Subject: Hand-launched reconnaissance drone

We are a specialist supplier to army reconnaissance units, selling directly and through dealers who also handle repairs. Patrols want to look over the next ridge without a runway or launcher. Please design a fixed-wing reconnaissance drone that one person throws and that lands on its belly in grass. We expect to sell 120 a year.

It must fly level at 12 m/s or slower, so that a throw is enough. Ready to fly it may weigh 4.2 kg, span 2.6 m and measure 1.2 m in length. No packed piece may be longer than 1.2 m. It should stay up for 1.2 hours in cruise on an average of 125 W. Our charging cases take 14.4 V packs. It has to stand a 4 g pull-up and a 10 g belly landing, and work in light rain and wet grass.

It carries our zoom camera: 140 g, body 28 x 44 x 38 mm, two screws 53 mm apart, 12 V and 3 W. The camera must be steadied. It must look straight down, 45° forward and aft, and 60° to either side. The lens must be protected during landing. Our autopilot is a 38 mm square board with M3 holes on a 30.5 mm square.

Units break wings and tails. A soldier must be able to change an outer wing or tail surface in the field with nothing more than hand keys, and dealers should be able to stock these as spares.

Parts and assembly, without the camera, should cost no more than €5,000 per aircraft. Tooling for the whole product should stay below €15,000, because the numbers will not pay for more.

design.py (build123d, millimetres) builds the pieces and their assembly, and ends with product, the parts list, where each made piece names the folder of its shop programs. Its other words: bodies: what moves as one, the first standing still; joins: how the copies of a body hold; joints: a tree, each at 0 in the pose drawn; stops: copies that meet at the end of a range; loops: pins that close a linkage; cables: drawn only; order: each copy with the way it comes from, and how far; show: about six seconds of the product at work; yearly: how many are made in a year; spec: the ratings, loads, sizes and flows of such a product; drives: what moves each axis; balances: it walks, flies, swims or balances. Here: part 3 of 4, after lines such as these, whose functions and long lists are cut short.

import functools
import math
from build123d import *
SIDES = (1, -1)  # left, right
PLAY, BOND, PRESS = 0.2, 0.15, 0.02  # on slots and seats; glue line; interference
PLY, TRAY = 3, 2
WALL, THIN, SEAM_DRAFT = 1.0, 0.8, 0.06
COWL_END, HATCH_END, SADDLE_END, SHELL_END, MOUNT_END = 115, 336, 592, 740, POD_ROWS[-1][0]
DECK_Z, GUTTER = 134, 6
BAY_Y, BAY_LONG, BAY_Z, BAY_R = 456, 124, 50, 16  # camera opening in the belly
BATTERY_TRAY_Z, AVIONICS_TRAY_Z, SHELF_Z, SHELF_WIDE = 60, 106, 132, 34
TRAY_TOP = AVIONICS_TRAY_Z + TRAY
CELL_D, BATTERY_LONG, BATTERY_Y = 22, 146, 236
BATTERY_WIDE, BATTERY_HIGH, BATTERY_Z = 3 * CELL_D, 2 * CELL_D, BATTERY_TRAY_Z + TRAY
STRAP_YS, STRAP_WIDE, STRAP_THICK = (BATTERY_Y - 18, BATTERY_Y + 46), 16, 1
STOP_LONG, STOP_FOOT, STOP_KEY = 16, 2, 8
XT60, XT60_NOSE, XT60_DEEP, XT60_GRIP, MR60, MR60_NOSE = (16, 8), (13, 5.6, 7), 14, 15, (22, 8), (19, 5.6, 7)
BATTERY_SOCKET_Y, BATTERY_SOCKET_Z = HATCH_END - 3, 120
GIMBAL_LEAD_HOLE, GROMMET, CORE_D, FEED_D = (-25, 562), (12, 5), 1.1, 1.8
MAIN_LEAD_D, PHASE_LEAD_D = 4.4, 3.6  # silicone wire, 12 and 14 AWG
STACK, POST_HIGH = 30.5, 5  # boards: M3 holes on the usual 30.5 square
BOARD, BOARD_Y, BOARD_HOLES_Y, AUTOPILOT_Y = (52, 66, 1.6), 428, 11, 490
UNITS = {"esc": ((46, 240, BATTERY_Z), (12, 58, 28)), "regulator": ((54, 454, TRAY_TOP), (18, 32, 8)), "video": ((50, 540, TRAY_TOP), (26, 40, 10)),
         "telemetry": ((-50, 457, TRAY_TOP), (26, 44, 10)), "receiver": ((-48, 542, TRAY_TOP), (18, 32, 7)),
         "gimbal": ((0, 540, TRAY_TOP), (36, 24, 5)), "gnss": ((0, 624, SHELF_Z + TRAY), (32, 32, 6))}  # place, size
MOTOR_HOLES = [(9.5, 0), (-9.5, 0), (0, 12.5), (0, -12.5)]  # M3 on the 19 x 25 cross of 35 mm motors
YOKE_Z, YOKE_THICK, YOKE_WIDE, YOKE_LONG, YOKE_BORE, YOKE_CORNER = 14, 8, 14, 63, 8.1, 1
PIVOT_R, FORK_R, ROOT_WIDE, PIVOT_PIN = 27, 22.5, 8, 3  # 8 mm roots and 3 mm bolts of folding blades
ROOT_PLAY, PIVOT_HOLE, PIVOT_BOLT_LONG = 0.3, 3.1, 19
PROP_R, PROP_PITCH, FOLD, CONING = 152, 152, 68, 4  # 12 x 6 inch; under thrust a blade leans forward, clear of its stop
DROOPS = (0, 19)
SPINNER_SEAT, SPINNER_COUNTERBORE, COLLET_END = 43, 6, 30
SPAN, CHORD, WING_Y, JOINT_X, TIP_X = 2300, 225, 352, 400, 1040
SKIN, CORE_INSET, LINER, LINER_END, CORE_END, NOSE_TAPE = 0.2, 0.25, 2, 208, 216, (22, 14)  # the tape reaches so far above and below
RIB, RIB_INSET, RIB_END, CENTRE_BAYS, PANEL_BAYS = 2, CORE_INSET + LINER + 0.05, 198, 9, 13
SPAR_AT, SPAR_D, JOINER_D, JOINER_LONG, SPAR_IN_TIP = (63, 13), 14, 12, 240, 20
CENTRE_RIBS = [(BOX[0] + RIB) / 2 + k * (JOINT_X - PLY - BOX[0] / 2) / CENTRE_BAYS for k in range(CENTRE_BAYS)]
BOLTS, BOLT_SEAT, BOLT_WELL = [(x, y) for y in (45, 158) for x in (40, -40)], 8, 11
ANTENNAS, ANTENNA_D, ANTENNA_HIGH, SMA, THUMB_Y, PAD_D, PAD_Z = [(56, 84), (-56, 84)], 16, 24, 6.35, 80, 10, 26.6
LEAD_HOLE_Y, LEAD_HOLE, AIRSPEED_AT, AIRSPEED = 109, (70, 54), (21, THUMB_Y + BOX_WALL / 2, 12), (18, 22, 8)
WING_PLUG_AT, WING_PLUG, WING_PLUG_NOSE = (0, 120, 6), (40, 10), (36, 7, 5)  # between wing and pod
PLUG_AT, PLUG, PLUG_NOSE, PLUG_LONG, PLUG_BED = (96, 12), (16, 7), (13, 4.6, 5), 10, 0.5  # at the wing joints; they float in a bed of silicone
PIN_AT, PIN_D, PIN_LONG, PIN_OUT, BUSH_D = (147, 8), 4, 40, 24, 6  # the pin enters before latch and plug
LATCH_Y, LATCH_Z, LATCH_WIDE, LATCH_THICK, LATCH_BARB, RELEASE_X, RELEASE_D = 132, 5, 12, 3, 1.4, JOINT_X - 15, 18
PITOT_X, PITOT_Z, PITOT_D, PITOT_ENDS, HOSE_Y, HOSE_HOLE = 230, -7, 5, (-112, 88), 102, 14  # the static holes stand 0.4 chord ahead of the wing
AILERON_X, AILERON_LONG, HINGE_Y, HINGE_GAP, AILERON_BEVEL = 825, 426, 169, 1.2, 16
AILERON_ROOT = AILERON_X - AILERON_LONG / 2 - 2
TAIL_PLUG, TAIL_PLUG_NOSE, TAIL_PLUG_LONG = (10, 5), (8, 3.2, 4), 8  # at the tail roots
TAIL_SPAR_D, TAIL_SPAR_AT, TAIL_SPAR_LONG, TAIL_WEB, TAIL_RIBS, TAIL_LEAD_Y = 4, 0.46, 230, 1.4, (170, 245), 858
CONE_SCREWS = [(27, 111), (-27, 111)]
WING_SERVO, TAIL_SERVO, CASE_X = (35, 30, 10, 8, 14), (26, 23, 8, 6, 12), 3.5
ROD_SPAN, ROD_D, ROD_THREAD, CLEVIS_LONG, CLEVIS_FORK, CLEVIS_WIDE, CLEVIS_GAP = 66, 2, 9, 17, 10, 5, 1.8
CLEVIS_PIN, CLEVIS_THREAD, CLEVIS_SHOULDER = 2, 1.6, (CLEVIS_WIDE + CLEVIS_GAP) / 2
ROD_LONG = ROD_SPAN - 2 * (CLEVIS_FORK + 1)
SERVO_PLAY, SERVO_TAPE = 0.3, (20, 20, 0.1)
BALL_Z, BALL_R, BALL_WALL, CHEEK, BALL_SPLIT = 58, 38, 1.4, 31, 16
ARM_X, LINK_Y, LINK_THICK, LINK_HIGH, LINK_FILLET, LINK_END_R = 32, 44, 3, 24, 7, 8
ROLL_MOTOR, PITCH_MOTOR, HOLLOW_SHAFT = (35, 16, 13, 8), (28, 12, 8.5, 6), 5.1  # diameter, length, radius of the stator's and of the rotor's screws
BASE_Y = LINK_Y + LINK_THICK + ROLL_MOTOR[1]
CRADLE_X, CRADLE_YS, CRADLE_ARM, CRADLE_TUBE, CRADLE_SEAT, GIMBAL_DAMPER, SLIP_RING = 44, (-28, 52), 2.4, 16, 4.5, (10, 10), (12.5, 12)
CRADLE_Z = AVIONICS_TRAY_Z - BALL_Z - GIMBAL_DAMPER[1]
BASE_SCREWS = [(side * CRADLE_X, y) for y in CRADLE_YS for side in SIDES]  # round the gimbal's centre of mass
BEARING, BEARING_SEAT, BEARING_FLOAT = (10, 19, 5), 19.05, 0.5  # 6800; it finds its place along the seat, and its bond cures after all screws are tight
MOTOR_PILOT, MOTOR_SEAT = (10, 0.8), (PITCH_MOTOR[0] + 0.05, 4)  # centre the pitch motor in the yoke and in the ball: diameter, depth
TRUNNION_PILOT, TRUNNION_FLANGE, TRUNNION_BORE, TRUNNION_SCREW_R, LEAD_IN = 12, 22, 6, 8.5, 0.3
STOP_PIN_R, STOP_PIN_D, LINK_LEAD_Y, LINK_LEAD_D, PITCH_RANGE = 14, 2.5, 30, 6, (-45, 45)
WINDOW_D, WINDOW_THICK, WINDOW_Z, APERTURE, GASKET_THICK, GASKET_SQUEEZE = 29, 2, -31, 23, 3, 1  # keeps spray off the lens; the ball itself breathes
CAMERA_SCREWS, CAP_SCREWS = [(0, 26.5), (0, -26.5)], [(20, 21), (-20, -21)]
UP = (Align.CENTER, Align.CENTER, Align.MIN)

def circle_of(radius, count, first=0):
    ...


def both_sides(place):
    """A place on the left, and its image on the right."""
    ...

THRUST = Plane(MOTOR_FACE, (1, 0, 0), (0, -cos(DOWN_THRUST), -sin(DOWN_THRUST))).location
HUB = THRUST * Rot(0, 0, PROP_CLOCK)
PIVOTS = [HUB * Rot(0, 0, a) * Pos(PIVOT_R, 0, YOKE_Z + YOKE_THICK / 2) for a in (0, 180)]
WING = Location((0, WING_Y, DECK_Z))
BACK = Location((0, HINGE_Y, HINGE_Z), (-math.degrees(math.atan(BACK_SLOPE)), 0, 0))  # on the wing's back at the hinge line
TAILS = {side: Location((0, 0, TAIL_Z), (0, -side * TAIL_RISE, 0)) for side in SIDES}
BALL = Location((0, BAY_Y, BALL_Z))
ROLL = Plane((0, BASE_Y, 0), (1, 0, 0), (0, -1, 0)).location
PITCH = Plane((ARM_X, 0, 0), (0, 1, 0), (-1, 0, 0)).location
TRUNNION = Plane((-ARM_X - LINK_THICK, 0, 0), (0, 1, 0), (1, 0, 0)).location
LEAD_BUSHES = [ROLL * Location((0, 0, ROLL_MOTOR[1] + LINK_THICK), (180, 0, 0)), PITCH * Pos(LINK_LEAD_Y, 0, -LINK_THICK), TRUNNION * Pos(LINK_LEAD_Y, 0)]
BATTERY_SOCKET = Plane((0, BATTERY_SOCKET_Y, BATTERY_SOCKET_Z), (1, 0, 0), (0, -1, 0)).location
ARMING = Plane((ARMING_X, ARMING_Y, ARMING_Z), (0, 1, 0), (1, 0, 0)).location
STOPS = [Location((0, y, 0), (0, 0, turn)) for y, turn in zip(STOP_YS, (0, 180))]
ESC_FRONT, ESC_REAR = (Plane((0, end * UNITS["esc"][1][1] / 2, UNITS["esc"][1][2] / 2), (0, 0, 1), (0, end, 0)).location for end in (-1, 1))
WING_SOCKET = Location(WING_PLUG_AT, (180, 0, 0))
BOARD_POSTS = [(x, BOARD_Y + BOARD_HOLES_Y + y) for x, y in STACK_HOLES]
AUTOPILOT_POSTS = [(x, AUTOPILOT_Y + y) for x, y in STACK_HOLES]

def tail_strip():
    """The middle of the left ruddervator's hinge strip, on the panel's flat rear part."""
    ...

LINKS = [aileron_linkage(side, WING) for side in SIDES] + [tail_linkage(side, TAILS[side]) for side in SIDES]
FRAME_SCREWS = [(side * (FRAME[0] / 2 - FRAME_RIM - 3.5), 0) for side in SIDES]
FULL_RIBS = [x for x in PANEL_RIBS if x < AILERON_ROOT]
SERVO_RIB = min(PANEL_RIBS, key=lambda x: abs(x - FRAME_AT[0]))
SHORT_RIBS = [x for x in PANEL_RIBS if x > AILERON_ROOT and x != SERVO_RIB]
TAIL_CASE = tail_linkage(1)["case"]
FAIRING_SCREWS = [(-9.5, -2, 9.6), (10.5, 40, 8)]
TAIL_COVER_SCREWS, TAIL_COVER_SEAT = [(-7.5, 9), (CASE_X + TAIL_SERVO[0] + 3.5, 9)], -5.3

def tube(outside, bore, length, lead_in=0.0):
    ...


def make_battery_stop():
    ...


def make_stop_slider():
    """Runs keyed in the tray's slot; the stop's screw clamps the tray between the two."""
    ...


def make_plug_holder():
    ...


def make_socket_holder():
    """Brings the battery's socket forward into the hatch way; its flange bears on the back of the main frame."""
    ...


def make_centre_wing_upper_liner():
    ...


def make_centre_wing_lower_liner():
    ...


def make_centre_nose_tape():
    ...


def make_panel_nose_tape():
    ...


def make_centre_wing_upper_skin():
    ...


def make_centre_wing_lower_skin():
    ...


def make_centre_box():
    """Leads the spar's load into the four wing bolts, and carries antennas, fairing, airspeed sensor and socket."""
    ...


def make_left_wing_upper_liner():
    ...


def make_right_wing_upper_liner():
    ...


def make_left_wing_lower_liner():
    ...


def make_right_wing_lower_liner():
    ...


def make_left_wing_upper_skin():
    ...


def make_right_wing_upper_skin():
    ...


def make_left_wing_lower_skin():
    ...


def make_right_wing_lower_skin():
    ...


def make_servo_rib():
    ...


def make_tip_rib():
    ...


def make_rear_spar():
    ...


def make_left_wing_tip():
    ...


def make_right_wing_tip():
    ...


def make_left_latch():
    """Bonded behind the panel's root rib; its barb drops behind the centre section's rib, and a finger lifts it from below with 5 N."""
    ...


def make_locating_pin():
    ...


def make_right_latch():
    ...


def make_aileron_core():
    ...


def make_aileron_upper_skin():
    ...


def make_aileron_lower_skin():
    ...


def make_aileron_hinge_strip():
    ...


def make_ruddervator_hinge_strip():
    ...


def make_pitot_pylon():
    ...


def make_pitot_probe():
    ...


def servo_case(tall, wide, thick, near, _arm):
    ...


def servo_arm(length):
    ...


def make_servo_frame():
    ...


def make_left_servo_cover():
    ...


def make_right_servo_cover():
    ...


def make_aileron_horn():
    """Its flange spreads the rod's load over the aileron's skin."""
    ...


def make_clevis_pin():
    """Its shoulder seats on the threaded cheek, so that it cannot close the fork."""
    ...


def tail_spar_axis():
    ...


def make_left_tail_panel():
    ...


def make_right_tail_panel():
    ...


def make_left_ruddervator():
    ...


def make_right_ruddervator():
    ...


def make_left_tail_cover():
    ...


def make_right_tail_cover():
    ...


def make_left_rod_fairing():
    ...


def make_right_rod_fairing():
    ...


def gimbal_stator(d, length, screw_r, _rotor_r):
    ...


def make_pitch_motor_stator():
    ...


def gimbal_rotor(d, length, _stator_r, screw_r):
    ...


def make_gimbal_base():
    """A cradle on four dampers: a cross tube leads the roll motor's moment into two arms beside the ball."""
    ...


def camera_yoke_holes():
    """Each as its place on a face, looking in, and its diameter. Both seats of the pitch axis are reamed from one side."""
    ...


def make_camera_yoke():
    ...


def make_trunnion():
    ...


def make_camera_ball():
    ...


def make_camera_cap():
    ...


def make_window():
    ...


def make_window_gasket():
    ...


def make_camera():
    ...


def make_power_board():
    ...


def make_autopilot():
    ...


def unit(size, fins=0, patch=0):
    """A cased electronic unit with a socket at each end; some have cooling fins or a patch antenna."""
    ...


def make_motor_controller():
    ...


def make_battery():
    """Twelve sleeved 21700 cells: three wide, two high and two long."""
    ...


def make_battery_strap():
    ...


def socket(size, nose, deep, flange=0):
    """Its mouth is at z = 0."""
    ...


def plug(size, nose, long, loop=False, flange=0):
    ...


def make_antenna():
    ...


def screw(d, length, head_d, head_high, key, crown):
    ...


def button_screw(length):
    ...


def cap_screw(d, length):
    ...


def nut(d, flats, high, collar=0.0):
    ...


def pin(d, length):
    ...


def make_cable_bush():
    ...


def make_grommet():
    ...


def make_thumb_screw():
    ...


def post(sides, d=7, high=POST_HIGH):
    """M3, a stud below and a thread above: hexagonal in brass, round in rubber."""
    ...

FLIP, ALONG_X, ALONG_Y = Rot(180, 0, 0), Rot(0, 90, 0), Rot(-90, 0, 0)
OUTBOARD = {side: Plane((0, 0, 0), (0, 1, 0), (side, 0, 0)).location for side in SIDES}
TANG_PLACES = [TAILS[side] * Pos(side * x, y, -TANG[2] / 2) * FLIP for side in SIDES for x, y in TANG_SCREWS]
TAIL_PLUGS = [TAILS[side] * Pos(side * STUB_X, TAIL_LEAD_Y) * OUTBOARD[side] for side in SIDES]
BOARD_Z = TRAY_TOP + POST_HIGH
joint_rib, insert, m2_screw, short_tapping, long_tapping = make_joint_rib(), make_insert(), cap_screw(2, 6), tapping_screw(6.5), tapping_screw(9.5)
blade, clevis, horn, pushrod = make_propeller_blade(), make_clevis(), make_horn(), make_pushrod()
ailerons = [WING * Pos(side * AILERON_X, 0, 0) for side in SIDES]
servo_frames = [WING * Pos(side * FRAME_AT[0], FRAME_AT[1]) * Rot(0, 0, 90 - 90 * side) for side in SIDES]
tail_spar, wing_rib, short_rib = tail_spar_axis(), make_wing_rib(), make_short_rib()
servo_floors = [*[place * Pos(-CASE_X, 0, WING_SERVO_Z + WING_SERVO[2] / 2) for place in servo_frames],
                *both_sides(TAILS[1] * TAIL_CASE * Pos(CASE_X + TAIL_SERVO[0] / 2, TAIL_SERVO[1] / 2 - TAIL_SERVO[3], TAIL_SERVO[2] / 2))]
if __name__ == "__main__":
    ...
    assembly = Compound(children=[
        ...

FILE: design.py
        HUB * Pos(0, 0, SPINNER_SEAT) * cap_screw(3, 20),  # Spinner screw, thread lock-1
        *[pivot * Rot(0, FOLD - droop, 0) * blade for pivot, droop in zip(PIVOTS, DROOPS)],  # Propeller blade
        *[pivot * Pos(0, YOKE_WIDE / 2, 0) * ALONG_Y * cap_screw(PIVOT_PIN, PIVOT_BOLT_LONG) for pivot in PIVOTS],  # Blade bolt
        *[pivot * Pos(0, -YOKE_WIDE / 2, 0) * ALONG_Y * FLIP * nut(3, 5.5, 2.4, 1.6) for pivot in PIVOTS],  # Lock nut

        WING * make_centre_wing_upper_liner(),  # Centre wing upper liner-1
        WING * make_centre_wing_lower_liner(),  # Centre wing lower liner-1
        *[WING * Pos(side * x, 0, 0) * wing_rib for places in (CENTRE_RIBS, FULL_RIBS) for side in SIDES for x in places],  # Wing rib
        WING * make_centre_nose_tape(),  # Centre nose tape-1
        WING * make_centre_wing_upper_skin(),  # Centre wing upper skin-1
        WING * make_centre_wing_lower_skin(),  # Centre wing lower skin-1
        WING * make_centre_box(),  # Centre box-1
        WING * Pos(-JOINT_X, *SPAR_AT) * ALONG_X * tube(SPAR_D, JOINER_D, 2 * JOINT_X, LEAD_IN),  # Centre spar-1
        *[WING * Pos(x, y, BOLT_SEAT) * screw(5, 16, 8.5, 5, 4, 0.5) for x, y in BOLTS],  # Wing bolt
        WING * Pos(0, THUMB_Y, PAD_Z + 5) * make_thumb_screw(),  # Thumb screw-1
        *[WING * Pos(x, y, PAD_Z - 9) * tube(SMA, 1.3, 16) for x, y in ANTENNAS],  # Antenna jack
        *[WING * Pos(x, y, PAD_Z) * make_antenna() for x, y in ANTENNAS],  # Antenna
        WING * Pos(PITOT_X, 0, 0) * make_pitot_pylon(),  # Pitot pylon-1
        WING * Pos(PITOT_X, PITOT_ENDS[1], PITOT_Z) * ALONG_Y * FLIP * make_pitot_probe(),  # Pitot probe-1
        WING * Plane(AIRSPEED_AT, (0, 0, 1), (0, 1, 0)).location * unit(AIRSPEED),  # Airspeed sensor-1
        WING * WING_SOCKET * socket(WING_PLUG, WING_PLUG_NOSE, PLUG_LONG),  # Wing socket-1
        WING * WING_SOCKET * plug(WING_PLUG, WING_PLUG_NOSE, PLUG_LONG),  # Wing plug-1
        WING * make_left_wing_upper_liner(),  # Left wing upper liner-1
        WING * make_right_wing_upper_liner(),  # Right wing upper liner-1
        WING * make_left_wing_lower_liner(),  # Left wing lower liner-1
        WING * make_right_wing_lower_liner(),  # Right wing lower liner-1
        *[WING * Pos(side * x, 0, 0) * short_rib for side in SIDES for x in SHORT_RIBS],  # Short rib
        *[WING * Pos(side * SERVO_RIB, 0, 0) * make_servo_rib() for side in SIDES],  # Servo rib
        *[WING * Pos(side * (JOINT_X + TIP_X) / 2, 0, 0) * make_panel_nose_tape() for side in SIDES],  # Panel nose tape
        WING * make_left_wing_upper_skin(),  # Left wing upper skin-1
        WING * make_right_wing_upper_skin(),  # Right wing upper skin-1
        WING * make_left_wing_lower_skin(),  # Left wing lower skin-1
        WING * make_right_wing_lower_skin(),  # Right wing lower skin-1
        WING * make_left_wing_tip(),  # Left wing tip-1
        WING * make_right_wing_tip(),  # Right wing tip-1
        *[WING * Pos(side * JOINT_X, *SPAR_AT) * OUTBOARD[side] * tube(SPAR_D, JOINER_D, TIP_X + SPAR_IN_TIP - JOINT_X) for side in SIDES],  # Panel spar
        *[WING * Pos(side * JOINT_X - JOINER_LONG / 2, *SPAR_AT) * ALONG_X * tube(JOINER_D - 0.1, 9, JOINER_LONG, 2 * LEAD_IN) for side in SIDES],  # Joiner
        *[WING * Pos(side * (JOINT_X + way * PLY / 2), 0, 0) * joint_rib for way in (-1, 1) for side in SIDES],  # Joint rib
        *[WING * Pos(side * (TIP_X - PLY / 2), 0, 0) * make_tip_rib() for side in SIDES],  # Tip rib
        *[WING * Pos(side * (TIP_X - PLY + AILERON_ROOT) / 2, HINGE_Y - HINGE_GAP, CORE_INSET) * make_rear_spar() for side in SIDES],  # Rear spar
        WING * Pos(JOINT_X, 0, 0) * make_left_latch(),  # Left latch-1
        WING * Pos(-JOINT_X, 0, 0) * make_right_latch(),  # Right latch-1
        *[WING * Pos(side * (JOINT_X - PIN_OUT), *PIN_AT) * OUTBOARD[side] * make_locating_pin() for side in SIDES],  # Locating pin
        *[WING * Pos(side * x, *PIN_AT) * OUTBOARD[side] * tube(BUSH_D, PIN_D + 0.05, PLY, LEAD_IN) for x in (JOINT_X - PLY, JOINT_X) for side in SIDES],  # Pin bush
        *[WING * Pos(side * JOINT_X, *PLUG_AT) * OUTBOARD[side] * socket(PLUG, PLUG_NOSE, PLUG_LONG, flange=2) for side in SIDES],  # Aileron socket
        *[WING * Pos(side * JOINT_X, *PLUG_AT) * OUTBOARD[side] * plug(PLUG, PLUG_NOSE, PLUG_LONG, flange=2) for side in SIDES],  # Aileron plug
        *[place * make_aileron_core() for place in ailerons],  # Aileron core
        *[place * BACK * make_aileron_upper_skin() for place in ailerons],  # Aileron upper skin
        *[place * make_aileron_lower_skin() for place in ailerons],  # Aileron lower skin
        *[place * BACK * make_aileron_hinge_strip() for place in ailerons],  # Aileron hinge strip
        *[place * make_servo_frame() for place in servo_frames],  # Servo frame
        WING * make_left_servo_cover(),  # Left servo cover-1
        WING * make_right_servo_cover(),  # Right servo cover-1
        *[place * Pos(x, y, -WALL) * FLIP * short_tapping for place in servo_frames for x, y in FRAME_SCREWS],  # Cover screw

        TAILS[1] * make_left_tail_panel(),  # Left tail panel-1
        TAILS[-1] * make_right_tail_panel(),  # Right tail panel-1
        TAILS[1] * make_left_ruddervator(),  # Left ruddervator-1
        TAILS[-1] * make_right_ruddervator(),  # Right ruddervator-1
        TAILS[1] * make_left_tail_cover(),  # Left tail cover-1
        TAILS[-1] * make_right_tail_cover(),  # Right tail cover-1
        TAILS[1] * make_left_rod_fairing(),  # Left rod fairing-1
        TAILS[-1] * make_right_rod_fairing(),  # Right rod fairing-1
        *[place * tube(TAIL_SPAR_D, 2, TAIL_SPAR_LONG) for place in both_sides(TAILS[1] * tail_spar.location)],  # Tail spar
        *[place * socket(TAIL_PLUG, TAIL_PLUG_NOSE, TAIL_PLUG_LONG) for place in TAIL_PLUGS],  # Tail socket
        *[place * plug(TAIL_PLUG, TAIL_PLUG_NOSE, TAIL_PLUG_LONG) for place in TAIL_PLUGS],  # Tail plug
        *[place * make_ruddervator_hinge_strip() for place in both_sides(TAILS[1] * tail_strip())],  # Ruddervator hinge strip
        *[place * short_tapping for x, y in TAIL_COVER_SCREWS for place in both_sides(TAILS[1] * TAIL_CASE * Pos(x, y, TAIL_COVER_SEAT) * FLIP)],  # Cover screw
        *[place * short_tapping for at in FAIRING_SCREWS for place in both_sides(TAILS[1] * TAIL_CASE * Pos(at))],  # Cover screw
        *[place * insert for place in TANG_PLACES],  # Insert
        *[place * Pos(0, 0, 2) * button_screw(8) for place in TANG_PLACES],  # Button screw, thread lock

        *[link["case"] * servo_case(*WING_SERVO) for link in LINKS[:2]],  # Aileron servo
        *[link["arm"] * servo_arm(WING_SERVO[4]) for link in LINKS[:2]],  # Aileron servo arm
        *[link["case"] * servo_case(*TAIL_SERVO) for link in LINKS[2:]],  # Tail servo
        *[link["arm"] * servo_arm(TAIL_SERVO[4]) for link in LINKS[2:]],  # Tail servo arm
        *[place * Box(*SERVO_TAPE, align=UP) for place in servo_floors],  # Servo tape
        *[link["horn"] * make_aileron_horn() for link in LINKS[:2]],  # Aileron horn
        *[link["horn"] * horn for link in LINKS[2:]],  # Horn
        *[link["rod"] * pushrod for link in LINKS],  # Pushrod
        *[end * clevis for link in LINKS for end in link["ends"]],  # Clevis
        *[end * Pos(0, CLEVIS_LONG, 0) * ALONG_Y * nut(ROD_D, 4, 1.6) for link in LINKS for end in link["ends"]],  # Clevis lock nut
        *[end * Pos(CLEVIS_WIDE / 2, 0, 0) * ALONG_X * make_clevis_pin() for link in LINKS for end in link["ends"]],  # Clevis pin

        BALL * make_gimbal_base(),  # Gimbal base-1
        *[Pos(x, BAY_Y + y, AVIONICS_TRAY_Z) * FLIP * post(0, *GIMBAL_DAMPER) for x, y in BASE_SCREWS],  # Gimbal damper
        *[BALL * Pos(x, y, CRADLE_Z - CRADLE_SEAT) * FLIP * button_screw(8) for x, y in BASE_SCREWS],  # Button screw, thread lock
        Pos(*GIMBAL_LEAD_HOLE, AVIONICS_TRAY_Z) * make_grommet(),  # Grommet-1
        BALL * ROLL * gimbal_stator(*ROLL_MOTOR),  # Roll motor stator-1
        BALL * ROLL * gimbal_rotor(*ROLL_MOTOR),  # Roll motor rotor-1
        BALL * ROLL * Pos(0, 0, -LINK_THICK - SLIP_RING[1]) * tube(SLIP_RING[0], 5.06, SLIP_RING[1]),  # Slip ring case-1
        BALL * ROLL * Pos(0, 0, -SLIP_RING[1]) * tube(5, 2, 18),  # Slip ring rotor-1
        BALL * make_camera_yoke(),  # Camera yoke-1
        *[BALL * place * make_cable_bush() for place in LEAD_BUSHES],  # Cable bush
        BALL * PITCH * make_pitch_motor_stator(),  # Pitch motor stator-1
        BALL * PITCH * gimbal_rotor(*PITCH_MOTOR),  # Pitch motor rotor-1
        BALL * TRUNNION * make_trunnion(),  # Trunnion-1
        BALL * TRUNNION * Pos(STOP_PIN_R, 0) * pin(STOP_PIN_D, 6),  # Stop pin-1
        BALL * Pos(-CHEEK, 0, 0) * ALONG_X * tube(12.9, BEARING[0], BEARING[2]),  # Bearing inner ring-1
        BALL * Pos(-CHEEK, 0, 0) * ALONG_X * tube(BEARING[1], 13.2, BEARING[2]),  # Bearing outer ring-1
        BALL * make_camera_ball(),  # Camera ball-1
        BALL * make_camera_cap(),  # Camera cap-1
        BALL * make_camera(),  # Camera-1
        BALL * Pos(0, 0, WINDOW_Z) * make_window(),  # Window-1
        BALL * Pos(0, 0, WINDOW_Z - GASKET_THICK) * make_window_gasket(),  # Window gasket-1
        *[BALL * ROLL * Pos(x, y, -LINK_THICK) * FLIP * m2_screw for x, y in circle_of(ROLL_MOTOR[2], 3)],  # Gimbal screw, thread lock
        *[BALL * ROLL * Pos(x, y, ROLL_MOTOR[1] + LINK_THICK) * m2_screw for x, y in circle_of(ROLL_MOTOR[3], 3)],  # Gimbal screw, thread lock
        *[BALL * PITCH * Pos(x, y, -LINK_THICK) * FLIP * m2_screw for x, y in circle_of(PITCH_MOTOR[2], 3)],  # Gimbal screw, thread lock
        *[BALL * TRUNNION * Pos(x, y, -LINK_THICK) * FLIP * m2_screw for x, y in circle_of(TRUNNION_SCREW_R, 2, 90)],  # Gimbal screw, thread lock
        *[BALL * PITCH * Pos(x, y, PITCH_MOTOR[1] + LINK_THICK) * m2_screw for x, y in circle_of(PITCH_MOTOR[3], 3)],  # Gimbal screw, thread lock
        *[BALL * Pos(x, y, 2) * long_tapping for x, y in CAMERA_SCREWS],  # Housing screw
        *[BALL * Pos(x, y, BALL_SPLIT + 2) * long_tapping for x, y in CAP_SCREWS],  # Housing screw
        *[Pos(x, MOUNT_END + 2, z) * ALONG_Y * long_tapping for x, z in CONE_SCREWS],  # Housing screw

        Pos(0, BATTERY_Y, BATTERY_Z) * make_battery(),  # Battery-1
        *[Pos(0, y, BATTERY_Z) * make_battery_strap() for y in STRAP_YS],  # Strap
        *[place * Pos(0, 0, BATTERY_Z) * make_battery_stop() for place in STOPS],  # Battery stop

        *[place * Pos(0, 0, BATTERY_TRAY_Z) * make_stop_slider() for place in STOPS],  # Stop slider
        *[place * Pos(0, 0, BATTERY_TRAY_Z - 4) * FLIP * insert for place in STOPS],  # Insert
        *[place * Pos(0, 0, BATTERY_Z + STOP_FOOT) * button_screw(8) for place in STOPS],  # Stop screw
        WING * Pos(0, THUMB_Y, PAD_Z) * insert,  # Insert-7
        make_plug_holder(),  # Plug holder-1
        BATTERY_SOCKET * make_socket_holder(),  # Socket holder-1
        *[place * socket(XT60, XT60_NOSE, XT60_DEEP) for place in (BATTERY_SOCKET, ARMING)],  # Power socket
        BATTERY_SOCKET * plug(XT60, XT60_NOSE, XT60_GRIP),  # Battery plug-1
        ARMING * plug(XT60, XT60_NOSE, 8, loop=True),  # Arming plug-1
        Pos(0, BOARD_Y, BOARD_Z) * make_power_board(),  # Power board-1
        Pos(0, AUTOPILOT_Y, BOARD_Z) * make_autopilot(),  # Autopilot-1
        *[Pos(x, y, TRAY_TOP) * post(6) for x, y in BOARD_POSTS],  # Standoff
        *[Pos(x, y, TRAY_TOP) * post(0) for x, y in AUTOPILOT_POSTS],  # Damper
        *[Pos(x, y, AVIONICS_TRAY_Z) * FLIP * nut(3, 5.5, 2.4) for x, y in BOARD_POSTS + AUTOPILOT_POSTS],  # Nut, thread lock
        *[Pos(x, BAY_Y + y, TRAY_TOP) * nut(3, 5.5, 2.4) for x, y in BASE_SCREWS],  # Nut, thread lock
        *[Pos(x, y, BOARD_Z + BOARD[2]) * button_screw(5) for x, y in BOARD_POSTS + AUTOPILOT_POSTS],  # Board screw, thread lock
        Pos(UNITS["esc"][0]) * make_motor_controller(),  # Motor controller-1
        Pos(UNITS["esc"][0]) * ESC_FRONT * plug(MR60, MR60_NOSE, PLUG_LONG),  # Motor plug-1
        Pos(UNITS["esc"][0]) * ESC_REAR * plug(XT60, XT60_NOSE, XT60_GRIP),  # Controller plug-1
        Pos(UNITS["regulator"][0]) * unit(UNITS["regulator"][1]),  # Regulator-1
        Pos(UNITS["video"][0]) * unit(UNITS["video"][1], fins=7),  # Video transmitter-1
        Pos(UNITS["telemetry"][0]) * unit(UNITS["telemetry"][1]),  # Telemetry radio-1
        Pos(UNITS["receiver"][0]) * unit(UNITS["receiver"][1]),  # Control receiver-1
        Pos(UNITS["gimbal"][0]) * unit(UNITS["gimbal"][1]),  # Gimbal controller-1
        Pos(UNITS["gnss"][0]) * unit(UNITS["gnss"][1], patch=25),  # GNSS module-1
    ])


# Product

GREY_PAINT, GREY_PLASTIC, BLACK = "#c6cacf paint", "#c6cacf plastic", "black plastic"
HANDS = {1: "Left", -1: "Right"}
GIMBAL_SCREW, SPINNER_SCREW, BUTTON_SCREW, BOARD_SCREW, POST_NUT = (f"{name}, thread lock" for name in ("Gimbal screw", "Spinner screw", "Button screw", "Board screw", "Nut"))
TOP, BELOW, FRONT, AFT, LEFT, RIGHT = (0, 0, 1), (0, 0, -1), (0, -1, 0), (0, 1, 0), (1, 0, 0), (-1, 0, 0)


def copies(name, first, last):
    return [f"{name}-{k}" for k in range(first, last + 1)]


def pair(*names):
    return [f"{hand} {name}" for name in names for hand in HANDS.values()]


def made(material, finish, *names, **more):
    return {name: {"folder": name.lower().replace(" ", "_"), "material": material, "finish": finish, **more} for name in names}


def bought(name, material, finish, grams, **more):
    return {"bought": name, "material": material, "finish": finish, "grams": grams, **more}


def thread(d, start, end, male=False):
    return {"male": male, "d": d, "pitch": {1.6: 0.35, 2: 0.4, 3: 0.5, 5: 0.8, SMA: 0.7, 8: 1.25}[d], "from": start, "to": end}


def tapped(d, places, z, depth):
    return [thread(d, (x, y, z), (x, y, z + depth)) for x, y in places]


def toward(place, way):
    """A direction of a place, in the product's frame."""
    return (place * Pos(way)).position - place.position


def glued(base, *others):
    return [[other, base, "glue"] for other in others]


def put(way, travel, *names):
    return {"put": list(names), "from": way, "travel": travel}


def group(name, first, *steps):
    return {"group": name, "steps": [{"put": [first]}, *steps]}


def hinge_joint(name, on, place, axis, **more):
    return {"name": name, "type": "hinge", "on": on, "moves": name, "at": place.position, "axis": toward(place, axis), **more}


def cable(d, colour, *points, on=Location()):
    """Points lie on the airframe, unless a body's name comes before them."""
    body, through = "airframe", []
    for point in points:
        if isinstance(point, str):
            body = point
        else:
            through.append([body, (on * Pos(point)).position])
    return {"d": d, "finish": f"{colour} rubber", "through": through}


def ribbon(*points, on=Location(), cores=("brown", "red", "orange"), d=CORE_D):
    """Cores side by side: ground, supply and signal, unless others are given."""
    path = [Vector(point) for point in points]
    sideways = [(after - before).cross(Vector(TOP)).normalized() * d for before, after in zip([path[0], *path], [*path[1:], path[-1]])]
    return [cable(d, colour, *[point + aside * (k - (len(cores) - 1) / 2) for point, aside in zip(path, sideways)], on=on) for k, colour in enumerate(cores)]


def twin(*points, d=CORE_D):
    return ribbon(*points, cores=("black", "red"), d=d)


def port(name, end, across=0, out=0):
    """The socket at the front (-1) or rear (1) end of a cased unit, or a point out from it."""
    (x, y, z), (_, long, high) = UNITS[name]
    return x + across, y + end * (long / 2 + 2 + out), z + high / 2


def on_board(x, y, high=0):
    return x, BOARD_Y + y, BOARD_Z + BOARD[2] + high


def on_autopilot(x, y, high=0):
    return x, AUTOPILOT_Y + y, BOARD_Z + 6 + high


MOTOR = "brushless outrunner motor 3548, 800 rpm/V, 14.4 V 700 W, two ball bearings"
ROLL_DRIVE = "brushless gimbal motor 2804 with hollow shaft, two ball bearings and magnetic encoder, 14.4 V 4 W"
PITCH_DRIVE = "brushless gimbal motor 2204 with hollow shaft, two ball bearings and magnetic encoder, 14.4 V 3 W"
AILERON_DRIVE = "thin wing servo 30 x 10 x 35 with metal gears and potentiometer, 5 V 0.5 N m"
TAIL_DRIVE = "micro servo 23 x 8 x 26 with metal gears and potentiometer, 5 V 0.3 N m"
CAPSULE = "capsule slip ring 12.5 mm, 12 ways 1.5 A"
PIECES = {
    **made("ASA", GREY_PLASTIC, *pair("pod half")),
    **made("PA12", GREY_PAINT, "Nose cowl", "Hatch", "Wing fairing", "Tail mount", "Tail cone", "Pitot pylon", "Camera ball", "Camera cap",
           *pair("wing tip", "servo cover", "tail panel", "ruddervator", "tail cover")),
    **made("PA12", "grey plastic", "Front skid", "Rear skid", "Centre box", "Servo frame", "Battery stop", "Stop slider", "Plug holder", *pair("latch"),
           "Keel", "Belly seam strap", "Back seam strap", "Socket holder", "Aileron horn"),
    **made("PA12", BLACK, "Gimbal base", *pair("rod fairing")),
    **made("plywood", "plywood", "Nose frame", "Main frame", "Rear frame", "Boom frame", "Deck", "Battery tray", "Avionics tray", "GNSS shelf", "Joint rib", "Tip rib", "Rear spar"),
    **made("foam", "#d5d8d4 plastic", "Centre wing upper liner", "Centre wing lower liner", *pair("wing upper liner", "wing lower liner"), "Wing rib", "Short rib", "Servo rib", "Aileron core"),
    **made("PC", GREY_PLASTIC, "Centre wing upper skin", "Centre wing lower skin", "Aileron upper skin", "Aileron lower skin", *pair("wing upper skin", "wing lower skin")),
    **made("PET", GREY_PLASTIC, "Aileron hinge strip", "Ruddervator hinge strip", "Centre nose tape", "Panel nose tape", flexible=True),
    **made("phenolic laminate", BLACK, "Motor bulkhead", "Horn"),
    **made("aluminium 6061-T6", "aluminium", "Boom socket", "Trunnion", "Backplate"),
    **made("aluminium 6061-T6", "aluminium", "Camera yoke", threads=[thread(2, place.position, (place * Pos(0, 0, LINK_THICK)).position) for place, _ in camera_yoke_holes()["tapped"]]),
    **made("aluminium 6061-T6", GREY_PAINT, "Spinner"),
    **made("aluminium 7075-T6", "aluminium", "Propeller yoke"),
    **made("stainless steel 304", "stainless steel", "Pushrod", threads=[thread(ROD_D, (0, end * ROD_LONG / 2, 0), (0, end * (ROD_LONG / 2 - ROD_THREAD), 0), True) for end in SIDES]),
    **made("acrylic", "clear", "Window"),
    **made("foam", "black rubber", "Window gasket"),
    **made("FR4", "green plastic", "Power board"),
    "Boom": bought("carbon fibre tube 20 x 18.6 x 250, cross-drilled", "carbon fibre", BLACK, 17),
    "Centre spar": bought("carbon fibre tube 14 x 12 x 800", "carbon fibre", BLACK, 50),
    "Panel spar": bought("carbon fibre tube 14 x 12 x 660", "carbon fibre", BLACK, 41),
    "Joiner": bought("ground carbon fibre tube 11.9 x 9 x 240", "carbon fibre", BLACK, 18),
    "Tail spar": bought("carbon fibre tube 4 x 2 x 230", "carbon fibre", BLACK, 3),
    "Motor stator": bought(MOTOR, "aluminium", "blackened steel", 100, threads=tapped(3, MOTOR_HOLES, 0, -7)),
    "Motor rotor": bought(MOTOR, "steel", "blackened steel", 64),
    "Collet": bought("collet propeller adapter, clamp for a 5 mm shaft, M8", "aluminium", "aluminium", 6,
                     threads=[thread(8, (0, 0, COLLET_END), (0, 0, YOKE_Z + YOKE_THICK), True), *tapped(3, [(0, 0)], COLLET_END, -9)]),
    "Propeller blade": bought("folding propeller blade 12 x 6, 8 mm root", "PA6-GF30", BLACK, 7),
    "Blade bolt": bought("propeller blade bolt M3 x 19 with a plain shank", "stainless steel", "stainless steel", 1.4, threads=[thread(3, (0, 0, 1 - YOKE_WIDE), (0, 0, -PIVOT_BOLT_LONG), True)]),
    "Locating pin": bought("bullet-nosed locating pin 4 x 40", "stainless steel", "stainless steel", 3.7),
    "Pin bush": bought("plain bush 4 x 6 x 3", "brass", "brass", 0.4),
    "Servo tape": bought("double-sided adhesive tape 20 x 20 x 0.1", "PET", "white plastic", 0.05),
    "Grommet": bought("split rubber grommet for a 12 mm hole", "rubber", "black rubber", 0.8),
    "Aileron servo": bought(AILERON_DRIVE, "aluminium", BLACK, 22),
    "Aileron servo arm": bought(AILERON_DRIVE, "aluminium", BLACK, 1),
    "Tail servo": bought(TAIL_DRIVE, "aluminium", BLACK, 8),
    "Tail servo arm": bought(TAIL_DRIVE, "aluminium", BLACK, 1),
    "Clevis": bought("clevis M2 for a screwed pin", "stainless steel", "stainless steel", 1.3,
                     threads=[thread(ROD_D, (0, CLEVIS_LONG, 0), (0, CLEVIS_FORK - 1, 0)), thread(CLEVIS_THREAD, (-CLEVIS_GAP / 2, 0, 0), (-CLEVIS_WIDE / 2, 0, 0))]),
    "Clevis pin": bought("clevis shoulder screw 2 x 3.4, M1.6, with a thread lock patch", "stainless steel", "stainless steel", 0.16,
                         threads=[thread(CLEVIS_THREAD, (0, 0, -CLEVIS_SHOULDER), (0, 0, -CLEVIS_WIDE), True)]),
    "Roll motor stator": bought(ROLL_DRIVE, "aluminium", "blackened steel", 27, threads=tapped(2, circle_of(ROLL_MOTOR[2], 3), 0, 3.8)),
    "Roll motor rotor": bought(ROLL_DRIVE, "aluminium", "blackened steel", 17, threads=tapped(2, circle_of(ROLL_MOTOR[3], 3), ROLL_MOTOR[1], -3.8)),
    "Pitch motor stator": bought(PITCH_DRIVE, "aluminium", "blackened steel", 14, threads=tapped(2, circle_of(PITCH_MOTOR[2], 3), 0, 3.8)),
    "Pitch motor rotor": bought(PITCH_DRIVE, "aluminium", "blackened steel", 10, threads=tapped(2, circle_of(PITCH_MOTOR[3], 3), PITCH_MOTOR[1], -3.8)),
    "Slip ring case": bought(CAPSULE, "ABS", BLACK, 4),
    "Slip ring rotor": bought(CAPSULE, "ABS", BLACK, 2),
    "Cable bush": bought("nylon cable bush for a 6 mm hole", "PA6", BLACK, 0.1),
    "Camera": bought("10x zoom block camera with inertial sensor, 12 V 3 W", "aluminium", BLACK, 140),
    "Battery": bought("lithium-ion battery 4S3P 21700, 14.4 V 13.5 Ah 45 A, with protection board, thermistor and lifting loop", "PVC", "#2f5fa8 plastic", 880),
    "Strap": bought("hook-and-loop strap 16 x 250", "fabric", BLACK, 3, flexible=True),
    "Motor controller": bought("brushless motor controller 60 A, 14.4 V, with brake, current limiter, XT60 and MR60 sockets", "aluminium", "red plastic", 50),
    "Regulator": bought("step-down regulator module for the servos, 5 V 5 A", "ABS", "blue plastic", 10),
    "Autopilot": bought("autopilot board with inertial sensor and barometer, 5 V 1.5 W", "FR4", BLACK, 14),
    "Video transmitter": bought("video transmitter 5.8 GHz, 14.4 V 5 W", "aluminium", "aluminium", 22),
    "Telemetry radio": bought("telemetry radio 868 MHz, 5 V 1 W", "ABS", BLACK, 15),
    "Control receiver": bought("control receiver 2.4 GHz with built-in antenna, 5 V 0.5 W", "ABS", BLACK, 5),
    "Airspeed sensor": bought("airspeed sensor module, 5 V 0.1 W", "ABS", BLACK, 4),
    "Gimbal controller": bought("two-axis brushless gimbal controller with encoder inputs and camera supply, 14.4 V 1.5 A", "ABS", BLACK, 8),
    "GNSS module": bought("satellite receiver module with compass and patch antenna, 5 V 0.3 W", "ABS", "#b08a5a plastic", 18),
    "Antenna": bought("stub antenna, SMA", "ABS", BLACK, 5, threads=tapped(SMA, [(0, 0)], 0, 7)),
    "Antenna jack": bought("SMA jack on coaxial lead", "brass", "brass", 3, threads=[thread(SMA, (0, 0, 16), (0, 0, 7), True)]),
    "Pitot probe": bought("pitot-static probe 5 x 200", "aluminium", "aluminium", 9),
    "Power socket": bought("XT60 socket, 60 A", "PA6", "yellow plastic", 4),
    "Battery plug": bought("XT60 plug, 60 A", "PA6", "yellow plastic", 4),
    "Controller plug": bought("XT60 plug, 60 A", "PA6", "yellow plastic", 4),
    "Motor plug": bought("MR60 plug, 3 ways 60 A", "PA6", "yellow plastic", 5),
    "Wing socket": bought("mixed-contact connector socket, 10 ways 5 A and 2 coaxial", "PA6", BLACK, 5),
    "Wing plug": bought("mixed-contact connector plug, 10 ways 5 A and 2 coaxial", "PA6", BLACK, 5),
    "Arming plug": bought("XT60 loop plug, 60 A", "PA6", BLACK, 5),
    "Aileron socket": bought("wing connector socket, 3 ways 5 A", "PA6", "green plastic", 1.5),
    "Aileron plug": bought("wing connector plug, 3 ways 5 A", "PA6", "green plastic", 1.5),
    "Tail socket": bought("servo connector socket, 3 ways 3 A", "PA6", BLACK, 0.5),
    "Tail plug": bought("servo connector plug, 3 ways 3 A", "PA6", BLACK, 0.5),
    "Tee nut": bought("tee nut M5", "steel", "zinc steel", 2.5, threads=tapped(5, [(0, 0)], PLY - PLAY, PLAY - PLY - 3)),
    "Wing bolt": bought("nylon cap screw M5 x 16", "PA6", "white plastic", 0.7, threads=[thread(5, (0, 0, 0), (0, 0, -16), True)]),
    "Thumb screw": bought("knurled thumb screw M3 x 10", "PA6", BLACK, 1.5, threads=[thread(3, (0, 0, 0), (0, 0, -10), True)]),
    "Standoff": bought("brass standoff M3 x 5, male and female", "brass", "brass", 1.1, threads=[thread(3, (0, 0, 0), (0, 0, -5), True), *tapped(3, [(0, 0)], POST_HIGH, -4.2)]),
    "Damper": bought("rubber damper M3 x 5, male and female", "rubber", "red rubber", 0.8, threads=[thread(3, (0, 0, 0), (0, 0, -5), True), *tapped(3, [(0, 0)], POST_HIGH, -4.2)]),
    "Gimbal damper": bought("silicone damper M3, 10 x 10, male and female, 3 N/mm", "silicone", "black rubber", 1.6,
                            threads=[thread(3, (0, 0, 0), (0, 0, -5), True), *tapped(3, [(0, 0)], GIMBAL_DAMPER[1], -4.2)]),
    **{name: {"bought": size, "finish": "stainless steel"} for name, size in {
        "Cross bolt": "ISO4762 M3x30", "Lock nut": "ISO10511 M3", "Motor screw, thread lock": "ISO7380 M3x8", BUTTON_SCREW: "ISO7380 M3x8", "Stop screw": "ISO7380 M3x8", BOARD_SCREW: "ISO7380 M3x5",
        POST_NUT: "ISO4032 M3", "Clevis lock nut": "ISO4032 M2", "Collet washer": "ISO7089 M8", "Collet nut": "ISO4035 M8", SPINNER_SCREW: "ISO4762 M3x20", GIMBAL_SCREW: "ISO4762 M2x6",
        "Cover screw": "TAPPING 2.2x6.5", "Housing screw": "TAPPING 2.2x9.5", "Stop pin": "ISO2338 2.5x6", "Bearing inner ring": "BEARING 6800", "Bearing outer ring": "BEARING 6800"}.items()},
    "Insert": {"bought": "INSERT M3x4"},
}

FLAPS = ["left aileron", "right aileron", "left ruddervator", "right ruddervator"]
SERVOS = [(f"{kind} servo-{k}", f"{kind} servo arm-{k}") for kind in ("Aileron", "Tail") for k in (1, 2)]
BODIES = {
    "airframe": [],
    "propeller": ["Motor rotor-1", "Collet-1", "Propeller yoke-1", "Collet washer-1", "Collet nut-1", "Spinner-1", SPINNER_SCREW + "-1", "Backplate-1",
                  *copies("Blade bolt", 1, 2), *copies("Lock nut", 2, 3)],
    "fold 1": ["Propeller blade-1"], "fold 2": ["Propeller blade-2"],
    **{FLAPS[k - 1]: [f"Aileron core-{k}", f"Aileron upper skin-{k}", f"Aileron lower skin-{k}", f"Aileron horn-{k}"] for k in (1, 2)},
    "left ruddervator": ["Left ruddervator-1", "Horn-1"], "right ruddervator": ["Right ruddervator-1", "Horn-2"],
    **{f"{flap} servo": [arm] for flap, (_, arm) in zip(FLAPS, SERVOS)},
    **{f"{flap} rod": [f"Pushrod-{k}", *[copy for name in ("Clevis", "Clevis pin", "Clevis lock nut") for copy in copies(name, 2 * k - 1, 2 * k)]] for k, flap in enumerate(FLAPS, 1)},
    "camera roll": ["Roll motor rotor-1", "Slip ring rotor-1", "Camera yoke-1", "Pitch motor stator-1", "Trunnion-1", "Stop pin-1", "Bearing inner ring-1",
                    *copies("Cable bush", 1, 3), *copies(GIMBAL_SCREW, 4, 11)],
    "camera pitch": ["Pitch motor rotor-1", "Bearing outer ring-1", "Camera ball-1", "Camera cap-1", "Camera-1", "Window-1", "Window gasket-1",
                     *copies(GIMBAL_SCREW, 12, 14), *copies("Housing screw", 1, 4)],
}
FOLDS = {f"fold {k}": (-droop, FOLD + CONING - droop) for k, droop in enumerate(DROOPS, 1)}
JOINTS = [
    hinge_joint("propeller", "airframe", THRUST, TOP),
    # The blades swing freely: spin opens them, and the airstream folds them.
    *[hinge_joint(fold, "propeller", pivot, FRONT, range=FOLDS[fold], holds_by="load", lifted=True) for fold, pivot in zip(FOLDS, PIVOTS)],
    *[hinge_joint(flap, "airframe", link["hinge"], RIGHT, range=[-12, 20], flexes=f"Aileron hinge strip-{k}") for k, flap, link in zip((1, 2), FLAPS, LINKS)],
    *[hinge_joint(flap, "airframe", link["hinge"], LEFT, range=[-20, 20], flexes=f"Ruddervator hinge strip-{k}") for k, flap, link in zip((1, 2), FLAPS[2:], LINKS[2:])],
    *[hinge_joint(f"{flap} servo", "airframe", link["shaft"], LEFT) for flap, link in zip(FLAPS, LINKS)],
    *[hinge_joint(f"{flap} rod", f"{flap} servo", link["ends"][0], LEFT) for flap, link in zip(FLAPS, LINKS)],
    hinge_joint("camera roll", "airframe", BALL * Pos(0, BASE_Y, 0), FRONT, range=[-180, 180]),
    hinge_joint("camera pitch", "camera roll", BALL, RIGHT, range=PITCH_RANGE),
]
CENTRE_RIB_COPIES = copies("Wing rib", 1, 2 * len(CENTRE_RIBS))
PANEL_RIB_COPIES = {k: [*copies("Wing rib", len(CENTRE_RIB_COPIES) + (k - 1) * len(FULL_RIBS) + 1, len(CENTRE_RIB_COPIES) + k * len(FULL_RIBS)),
                        *copies("Short rib", (k - 1) * len(SHORT_RIBS) + 1, k * len(SHORT_RIBS)), f"Servo rib-{k}"] for k in (1, 2)}
JOINS = [
    *glued("Main frame-1", "Battery tray-1", "Avionics tray-1", "Deck-1", "Plug holder-1", "Socket holder-1"), *glued("Socket holder-1", "Power socket-1"),
    *glued("Nose frame-1", "Battery tray-1", "Deck-1", "Nose cowl-1"),
    *glued("Rear frame-1", "Avionics tray-1", "Deck-1", "GNSS shelf-1", "Boom socket-1", "Belly seam strap-1"),
    *glued("Boom frame-1", "GNSS shelf-1", "Boom socket-1", "Belly seam strap-1", "Back seam strap-1"),
    *glued("Deck-1", *copies("Tee nut", 1, 4)),
    *glued("Boom-1", "Tail mount-1"), *glued("Nose cowl-1", "Motor bulkhead-1"), *glued("Plug holder-1", "Power socket-2"),
    *glued("Battery tray-1", "Keel-1", "Motor controller-1"), *glued("GNSS shelf-1", "GNSS module-1"), *glued("Left pod half-1", "Right pod half-1"),
    *glued("Avionics tray-1", "Regulator-1", "Video transmitter-1", "Telemetry radio-1", "Control receiver-1", "Gimbal controller-1"),
    *glued("Centre spar-1", "Centre box-1", *CENTRE_RIB_COPIES, *copies("Joint rib", 1, 2)),
    *[join for skin_side in ("upper", "lower") for join in glued(f"Centre wing {skin_side} skin-1", f"Centre wing {skin_side} liner-1", "Centre nose tape-1", *copies("Joint rib", 1, 2))],
    *glued("Centre wing upper liner-1", *CENTRE_RIB_COPIES), *glued("Centre wing lower liner-1", *CENTRE_RIB_COPIES),
    *[[f"Pin bush-{k}", f"Joint rib-{k}", "glue"] for k in range(1, 5)],
    *[join for k, seat in enumerate([*copies("Servo frame", 1, 2), *pair("tail panel-1")]) for join in glued(f"Servo tape-{k + 1}", seat, SERVOS[k][0])],
    *[[f"{part} wing upper skin-1", f"{part} wing lower skin-1", "glue"] for part in ("Centre", *HANDS.values())],
    *glued("Centre box-1", "Centre wing upper liner-1", "Centre wing lower skin-1", "Wing socket-1", "Airspeed sensor-1", *copies("Antenna jack", 1, 2)), *glued("Pitot pylon-1", "Centre wing lower skin-1", "Pitot probe-1"),
    *glued("Gimbal base-1", "Slip ring case-1"), *glued("Roll motor rotor-1", "Slip ring rotor-1"), *glued("Camera ball-1", "Bearing outer ring-1", "Window gasket-1"),
    ["Hatch-1", "Deck-1", "snap"], ["Collet-1", "Motor rotor-1", "clamp"],
    *[[strap, held, "tie"] for strap in copies("Strap", 1, 2) for held in ("Battery-1", "Battery tray-1")],
    *[[f"Insert-{k}", host, "press"] for k, host in enumerate([*["Left tail panel-1"] * 2, *["Right tail panel-1"] * 2, *copies("Stop slider", 1, 2), "Centre box-1"], 1)],
    *[[part, "Camera yoke-1", "press"] for part in ("Stop pin-1", *copies("Cable bush", 1, 3))], ["Bearing inner ring-1", "Trunnion-1", "press"],
    ["Battery plug-1", "Power socket-1", "press"], ["Arming plug-1", "Power socket-2", "press"], ["Wing plug-1", "Wing socket-1", "press"],
    ["Motor plug-1", "Motor controller-1", "press"], ["Controller plug-1", "Motor controller-1", "press"],
]
for k, hand in enumerate(HANDS.values(), 1):
    root_rib = f"Joint rib-{k + 2}"
    JOINS += [
        *glued(f"{hand} pod half-1", "Nose frame-1", "Main frame-1", "Rear frame-1", "Boom frame-1", "Deck-1", "Avionics tray-1", "Battery tray-1",
               "Nose cowl-1", "Tail mount-1", "Front skid-1", "Rear skid-1", "Keel-1", "Belly seam strap-1", "Back seam strap-1"),
        *glued(f"{hand} wing upper liner-1", *PANEL_RIB_COPIES[k]), *glued(f"{hand} wing lower liner-1", *PANEL_RIB_COPIES[k]), *glued(f"Servo rib-{k}", f"Servo frame-{k}"),
        *glued(f"Panel spar-{k}", *PANEL_RIB_COPIES[k], root_rib, f"Tip rib-{k}", f"{hand} wing tip-1", f"Joiner-{k}"),
        *glued(f"{hand} wing upper skin-1", f"{hand} wing upper liner-1", f"Panel nose tape-{k}", root_rib, f"Tip rib-{k}", f"Rear spar-{k}", f"Aileron hinge strip-{k}"),
        *glued(f"{hand} wing lower skin-1", f"{hand} wing lower liner-1", f"Panel nose tape-{k}", root_rib, f"Tip rib-{k}", f"Rear spar-{k}", f"Servo frame-{k}"),
        *glued(f"Tip rib-{k}", f"{hand} wing tip-1"), *glued(f"Joint rib-{k}", f"Aileron socket-{k}"),
        *glued(root_rib, f"{hand} latch-1", f"Aileron plug-{k}"), *glued(f"{hand} latch-1", f"Locating pin-{k}"), [f"{hand} latch-1", f"Joint rib-{k}", "snap"],
        *glued(f"Aileron core-{k}", f"Aileron upper skin-{k}", f"Aileron lower skin-{k}", f"Aileron horn-{k}"),
        *glued(f"Aileron upper skin-{k}", f"Aileron hinge strip-{k}", f"Aileron lower skin-{k}"), *glued(f"Aileron lower skin-{k}", f"Aileron horn-{k}"),
        *glued(f"{hand} tail panel-1", f"Tail spar-{k}", f"Ruddervator hinge strip-{k}", f"Tail plug-{k}"), *glued("Tail mount-1", f"Tail socket-{k}"),
        *glued(f"{hand} ruddervator-1", f"Ruddervator hinge strip-{k}", f"Horn-{k}"),
    ]


def pushrod_steps(k):
    link = LINKS[k - 1]
    return [group(f"rod {k}", f"Pushrod-{k}", *[put(toward(end, FRONT), 10, f"{name}-{2 * k - 1 + n}") for n, end in enumerate(link["ends"]) for name in ("Clevis lock nut", "Clevis")]),
            put(toward(link["rod"], TOP), 25, f"@rod {k}"), put(toward(link["ends"][0], LEFT), 8, *copies("Clevis pin", 2 * k - 1, 2 * k))]


def panel_steps(k, side):
    hand, out, inward = HANDS[side], (side, 0, 0), (-side, 0, 0)
    return [group(f"root rib {k}", f"Joint rib-{k + 2}", put(inward, 8, f"Pin bush-{k + 2}"), {"put": [f"{hand} latch-1"], "path": [(0, 0, LATCH_BARB + PLAY), (side * 25, 0, 0)]},
                  put(inward, 25, f"Locating pin-{k}"), put(out, 15, f"Aileron plug-{k}")),
            group(f"aileron {k}", f"Aileron core-{k}", put(BELOW, 20, f"Aileron lower skin-{k}"), put(TOP, 20, f"Aileron upper skin-{k}"), put(BELOW, 20, f"Aileron horn-{k}")),
            group(f"panel {k}", f"Panel spar-{k}", put(out, 680, *PANEL_RIB_COPIES[k]), put(inward, 40, f"@root rib {k}"), put(out, 30, f"Tip rib-{k}"),
                  put(AFT, 60, f"Rear spar-{k}"), put(BELOW, 30, f"{hand} wing lower liner-1"), put(BELOW, 20, f"Servo frame-{k}"), put(TOP, 40, f"{hand} wing upper liner-1"),
                  put(BELOW, 30, f"{hand} wing lower skin-1"), put(TOP, 40, f"{hand} wing upper skin-1"), put(FRONT, 30, f"Panel nose tape-{k}"),
                  put(out, 30, f"{hand} wing tip-1"), put(inward, 130, f"Joiner-{k}"), put(TOP, 20, f"Aileron hinge strip-{k}"), put(BELOW, 30, f"@aileron {k}"),
                  put(BELOW, 30, f"Servo tape-{k}"), put(BELOW, 30, *SERVOS[k - 1]), *pushrod_steps(k), put(BELOW, 30, f"{hand} servo cover-1"), put(BELOW, 10, *copies("Cover screw", 2 * k - 1, 2 * k))),
            put(out, 130, f"@panel {k}")]


def tail_steps(k, side):
    hand, case = HANDS[side], LINKS[k + 1]["shaft"]
    over, under, outer, along = toward(case, TOP), toward(case, BELOW), toward(TAILS[side], BELOW), toward(TAILS[side], (side, 0, 0))
    spar = both_sides(TAILS[1] * tail_spar_axis().location)[k - 1]
    return [group(f"tail {k}", f"{hand} tail panel-1", put(toward(spar, BELOW), 230, f"Tail spar-{k}"), put(outer, 10, *copies("Insert", 2 * k - 1, 2 * k)), put(-along, 12, f"Tail plug-{k}"),
                  put(over, 20, f"Ruddervator hinge strip-{k}"), put(under, 20, f"{hand} ruddervator-1"), put(over, 20, f"Horn-{k}"),
                  put(under, 30, f"Servo tape-{k + 2}"), put(under, 30, *SERVOS[k + 1]), put(under, 15, f"{hand} tail cover-1"), put(under, 12, f"Cover screw-{k + 4}", f"Cover screw-{k + 6}"),
                  *pushrod_steps(k + 2), put(over, 25, f"{hand} rod fairing-1"), put(over, 25, f"Cover screw-{k + 8}", f"Cover screw-{k + 10}")),
            put(along, 12, f"Tail socket-{k}"), put(along, 40, f"@tail {k}"), put(outer, 15, *copies(BUTTON_SCREW, 2 * k - 1, 2 * k))]


AHEAD = toward(THRUST, TOP)
ORDER = [
    {"put": ["Main frame-1"]}, put(AFT, 50, "Socket holder-1"), put(FRONT, 20, "Power socket-1"), put(FRONT, 20, "Plug holder-1"), put(LEFT, 20, "Power socket-2"),
    *[group(f"slider {k}", f"Stop slider-{k}", put(BELOW, 8, f"Insert-{k + 4}")) for k in (1, 2)],
    group("battery floor", "Battery tray-1", put(BELOW, 10, "@slider 1"), put(BELOW, 10, "@slider 2"), put(TOP, 10, *copies("Battery stop", 1, 2)), put(TOP, 20, *copies("Stop screw", 1, 2)),
          put(BELOW, 20, "Keel-1")),
    put(FRONT, 20, "@battery floor"),
    group("avionics floor", "Avionics tray-1", put(TOP, 10, *copies("Standoff", 1, 4), *copies("Damper", 1, 4)), put(BELOW, 10, *copies(POST_NUT, 1, 8)),
          put(BELOW, 10, *copies("Gimbal damper", 1, 4)), put(TOP, 10, *copies(POST_NUT, 9, 12)), put(TOP, 10, "Grommet-1")),
    put(AFT, 20, "@avionics floor"),
    group("deck", "Deck-1", put(BELOW, 10, *copies("Tee nut", 1, 4))), put(TOP, 20, "@deck"),
    put(FRONT, 20, "Nose frame-1"), put(AFT, 20, "Rear frame-1"), put(AFT, 20, "GNSS shelf-1"), put(AFT, 20, "Boom frame-1"),
    put(AFT, 100, "Boom socket-1"), put(AFT, 100, "Boom-1"), put(LEFT, 35, "Cross bolt-1"), put(RIGHT, 15, "Lock nut-1"), put(AFT, 120, "Tail mount-1"),
    group("nose", "Nose cowl-1", put(-AHEAD, 100, "Motor bulkhead-1"), put(-AHEAD, 110, "Motor stator-1", "Motor rotor-1"), put(AHEAD, 15, *copies("Motor screw, thread lock", 1, 4))),
    put(FRONT, 30, "@nose"), put(BELOW, 20, "Belly seam strap-1"), put(TOP, 20, "Back seam strap-1"),
    put(LEFT, 90, "Left pod half-1"), put(RIGHT, 90, "Right pod half-1"), put(BELOW, 20, "Front skid-1", "Rear skid-1"),
    {"put": ["GNSS module-1"], "path": [(0, 0, 1), (0, -70, 0), (0, 0, 40)]},
    *[{"put": [f"{name}-1"], "path": [(0, 0, 8), (-UNITS[key][0][0], 0, 0), (0, 0, 100)]} for key, name in (
        ("esc", "Motor controller"), ("regulator", "Regulator"), ("video", "Video transmitter"), ("telemetry", "Telemetry radio"), ("receiver", "Control receiver"))],
    *[{"put": [plug], "path": [(0, end * 12, 0), (-UNITS["esc"][0][0], 0, 0), (0, 0, 100)]} for plug, end in (("Motor plug-1", -1), ("Controller plug-1", 1))],
    put(TOP, 50, "Power board-1", "Autopilot-1", "Gimbal controller-1"), put(TOP, 30, *copies(BOARD_SCREW, 1, 8)),
    group("ball", "Camera ball-1", put(LEFT, 20, "Pitch motor stator-1", "Pitch motor rotor-1"), put(RIGHT, 60, *copies(GIMBAL_SCREW, 12, 14)),
          put(RIGHT, 10, "Bearing inner ring-1", "Bearing outer ring-1")),
    # The trunnion is pressed in while the ball is empty: the yoke lies in the nest, and a horn anvil backs the bearing's inner ring through the ball's open top.
    group("camera head", "Camera yoke-1", *[put(toward(place, BELOW), 8, f"Cable bush-{k}") for k, place in enumerate(LEAD_BUSHES, 1)],
          put(AFT, 20, "Roll motor stator-1", "Roll motor rotor-1"), put(FRONT, 15, *copies(GIMBAL_SCREW, 4, 6)),
          {"put": ["@ball"], "path": [(-MOTOR_PILOT[1] - 0.1, 0, 0), (0, -60, 0)]}, put(LEFT, 10, *copies(GIMBAL_SCREW, 7, 9)),
          put(RIGHT, 15, "Trunnion-1"), put(RIGHT, 10, "Stop pin-1", *copies(GIMBAL_SCREW, 10, 11)),
          put(TOP, 50, "Window gasket-1"), put(TOP, 50, "Window-1"), put(TOP, 50, "Camera-1"), put(TOP, 30, *copies("Housing screw", 1, 2)),
          put(TOP, 20, "Camera cap-1"), put(TOP, 25, *copies("Housing screw", 3, 4))),
    group("gimbal", "Gimbal base-1", put(FRONT, 100, "@camera head"), put(AFT, 15, *copies(GIMBAL_SCREW, 1, 3)), put(AFT, 25, "Slip ring case-1", "Slip ring rotor-1")),
    {"put": ["@gimbal"], "path": [(0, 0, -6), (0, -23.5, 0), (0, 0, -100)]}, put(BELOW, 30, *copies(BUTTON_SCREW, 5, 8)),
    *tail_steps(1, 1), *tail_steps(2, -1), put(AFT, 20, "Tail cone-1"), put(AFT, 70, *copies("Housing screw", 5, 6)),
    group("centre section", "Centre box-1", put(TOP, 20, "Insert-7", *copies("Antenna jack", 1, 2)), put(BELOW, 30, "Wing socket-1", "Airspeed sensor-1"), put(LEFT, 810, "Centre spar-1"),
          put(LEFT, 350, *CENTRE_RIB_COPIES[:CENTRE_BAYS]), put(RIGHT, 350, *CENTRE_RIB_COPIES[CENTRE_BAYS:]),
          put(LEFT, 10, "Joint rib-1"), put(RIGHT, 10, "Joint rib-2"), put(RIGHT, 15, "Aileron socket-1", "Pin bush-2"), put(LEFT, 15, "Aileron socket-2", "Pin bush-1"),
          put(BELOW, 30, "Centre wing lower liner-1"), put(TOP, 40, "Centre wing upper liner-1"),
          put(BELOW, 30, "Centre wing lower skin-1"), put(TOP, 40, "Centre wing upper skin-1"), put(FRONT, 30, "Centre nose tape-1"), put(BELOW, 20, "Pitot pylon-1"), put(FRONT, 40, "Pitot probe-1"),
          put(BELOW, 20, "Wing plug-1")),
    put(TOP, 60, "@centre section"), put(TOP, 40, *copies("Wing bolt", 1, 4)), put(TOP, 40, "Wing fairing-1"), put(TOP, 15, "Thumb screw-1", *copies("Antenna", 1, 2)),
    *panel_steps(1, 1), *panel_steps(2, -1),
    {"put": ["Battery-1"], "path": [(0, 0, 19), (0, 12, 0), (0, 0, 90)]}, {"put": copies("Strap", 1, 2), "in_place": "threaded"},
    {"put": ["Battery plug-1"], "path": [(0, -12, 0), (0, 0, 60)]}, put(TOP, 40, "Hatch-1"),
    group("blades", "Propeller yoke-1", *[step for k, pivot in enumerate(PIVOTS, 1)
                                          for step in (put(toward(pivot, LEFT), 20, f"Propeller blade-{k}"), put(toward(pivot, AFT), 25, f"Blade bolt-{k}"), put(toward(pivot, FRONT), 10, f"Lock nut-{k + 1}"))]),
    put(AHEAD, 20, "Collet-1"), put(AHEAD, 20, "Backplate-1"), put(AHEAD, 140, "@blades"), put(AHEAD, 15, "Collet washer-1"), put(AHEAD, 15, "Collet nut-1"), put(AHEAD, 30, "Spinner-1"),
    put(AHEAD, 25, SPINNER_SCREW + "-1"), put(LEFT, 20, "Arming plug-1"),
]

# Rails
#   14.4 V, 38 A: battery (45 A), XT60 plug, power board (shunt, surge clamp), arming plug, XT60 plug, motor controller (60 A), MR60 plug, motor. Pulling the arming plug stops the motor.
#     The controller's limiter is set to 38 A: 610 W on a full pack, and 43 A with all other loads. The heavy leads are soldered to plugs and ring lugs on the bench.
#   14.4 V, fused on the power board: servo regulator 5 A (it draws 2.4 A at most; 10 A plug), video transmitter 1 A, gimbal controller 2 A.
#   5 V, 5 A on 0.5 mm2: servo regulator, the autopilot's servo rail, two aileron servos by the wing plugs, two tail servos through the boom. Each servo has its driver and potentiometer.
#   5 V, 2 A: power board, autopilot, and from it receiver, telemetry radio, GNSS module and airspeed sensor. The same lead brings current and voltage readings.
#   Gimbal controller: roll motor and its encoder directly; pitch motor, its encoder and the camera's 12 V through the slip ring. Video goes on to the transmitter.
#   One plug joins the wing to the pod (ailerons, airspeed sensor, both antennas). Its leads lie in loops, so that it is mated with the wing held 130 above the deck.
POLE, LUG, BATTERY_TOP = 3.6, 4.5, BATTERY_Z + BATTERY_HIGH
ESC_X, ESC_Y, ESC_Z = UNITS["esc"][0][0], UNITS["esc"][0][1], BATTERY_Z + UNITS["esc"][1][2] / 2
ESC_IN, ESC_OUT = ESC_Y + ESC_REAR.position.Y + XT60_GRIP, ESC_Y + ESC_FRONT.position.Y - PLUG_LONG
LOOM_Y, LOOM_Z, SOCKET_LEAD_Z = WING_Y + WING_PLUG_AT[1] + WING_PLUG[1] / 2, DECK_Z - 2.2, WING_PLUG_AT[2] + 7.5
BUS_CORES = ("brown", "red", "orange", "yellow")  # ground, 5 V, and send and receive (telemetry) or clock and data (airspeed)
CABLES = [
    *[cable(MAIN_LEAD_D, colour, (x, BATTERY_Y + 16, BATTERY_TOP), (x, 260, 126), (x, 280, 133), (x, 302, 123), (x, BATTERY_SOCKET_Y - XT60_GRIP, BATTERY_SOCKET_Z))
      for x, colour in ((POLE, "red"), (-POLE, "black"))],  # slack for the battery's whole travel
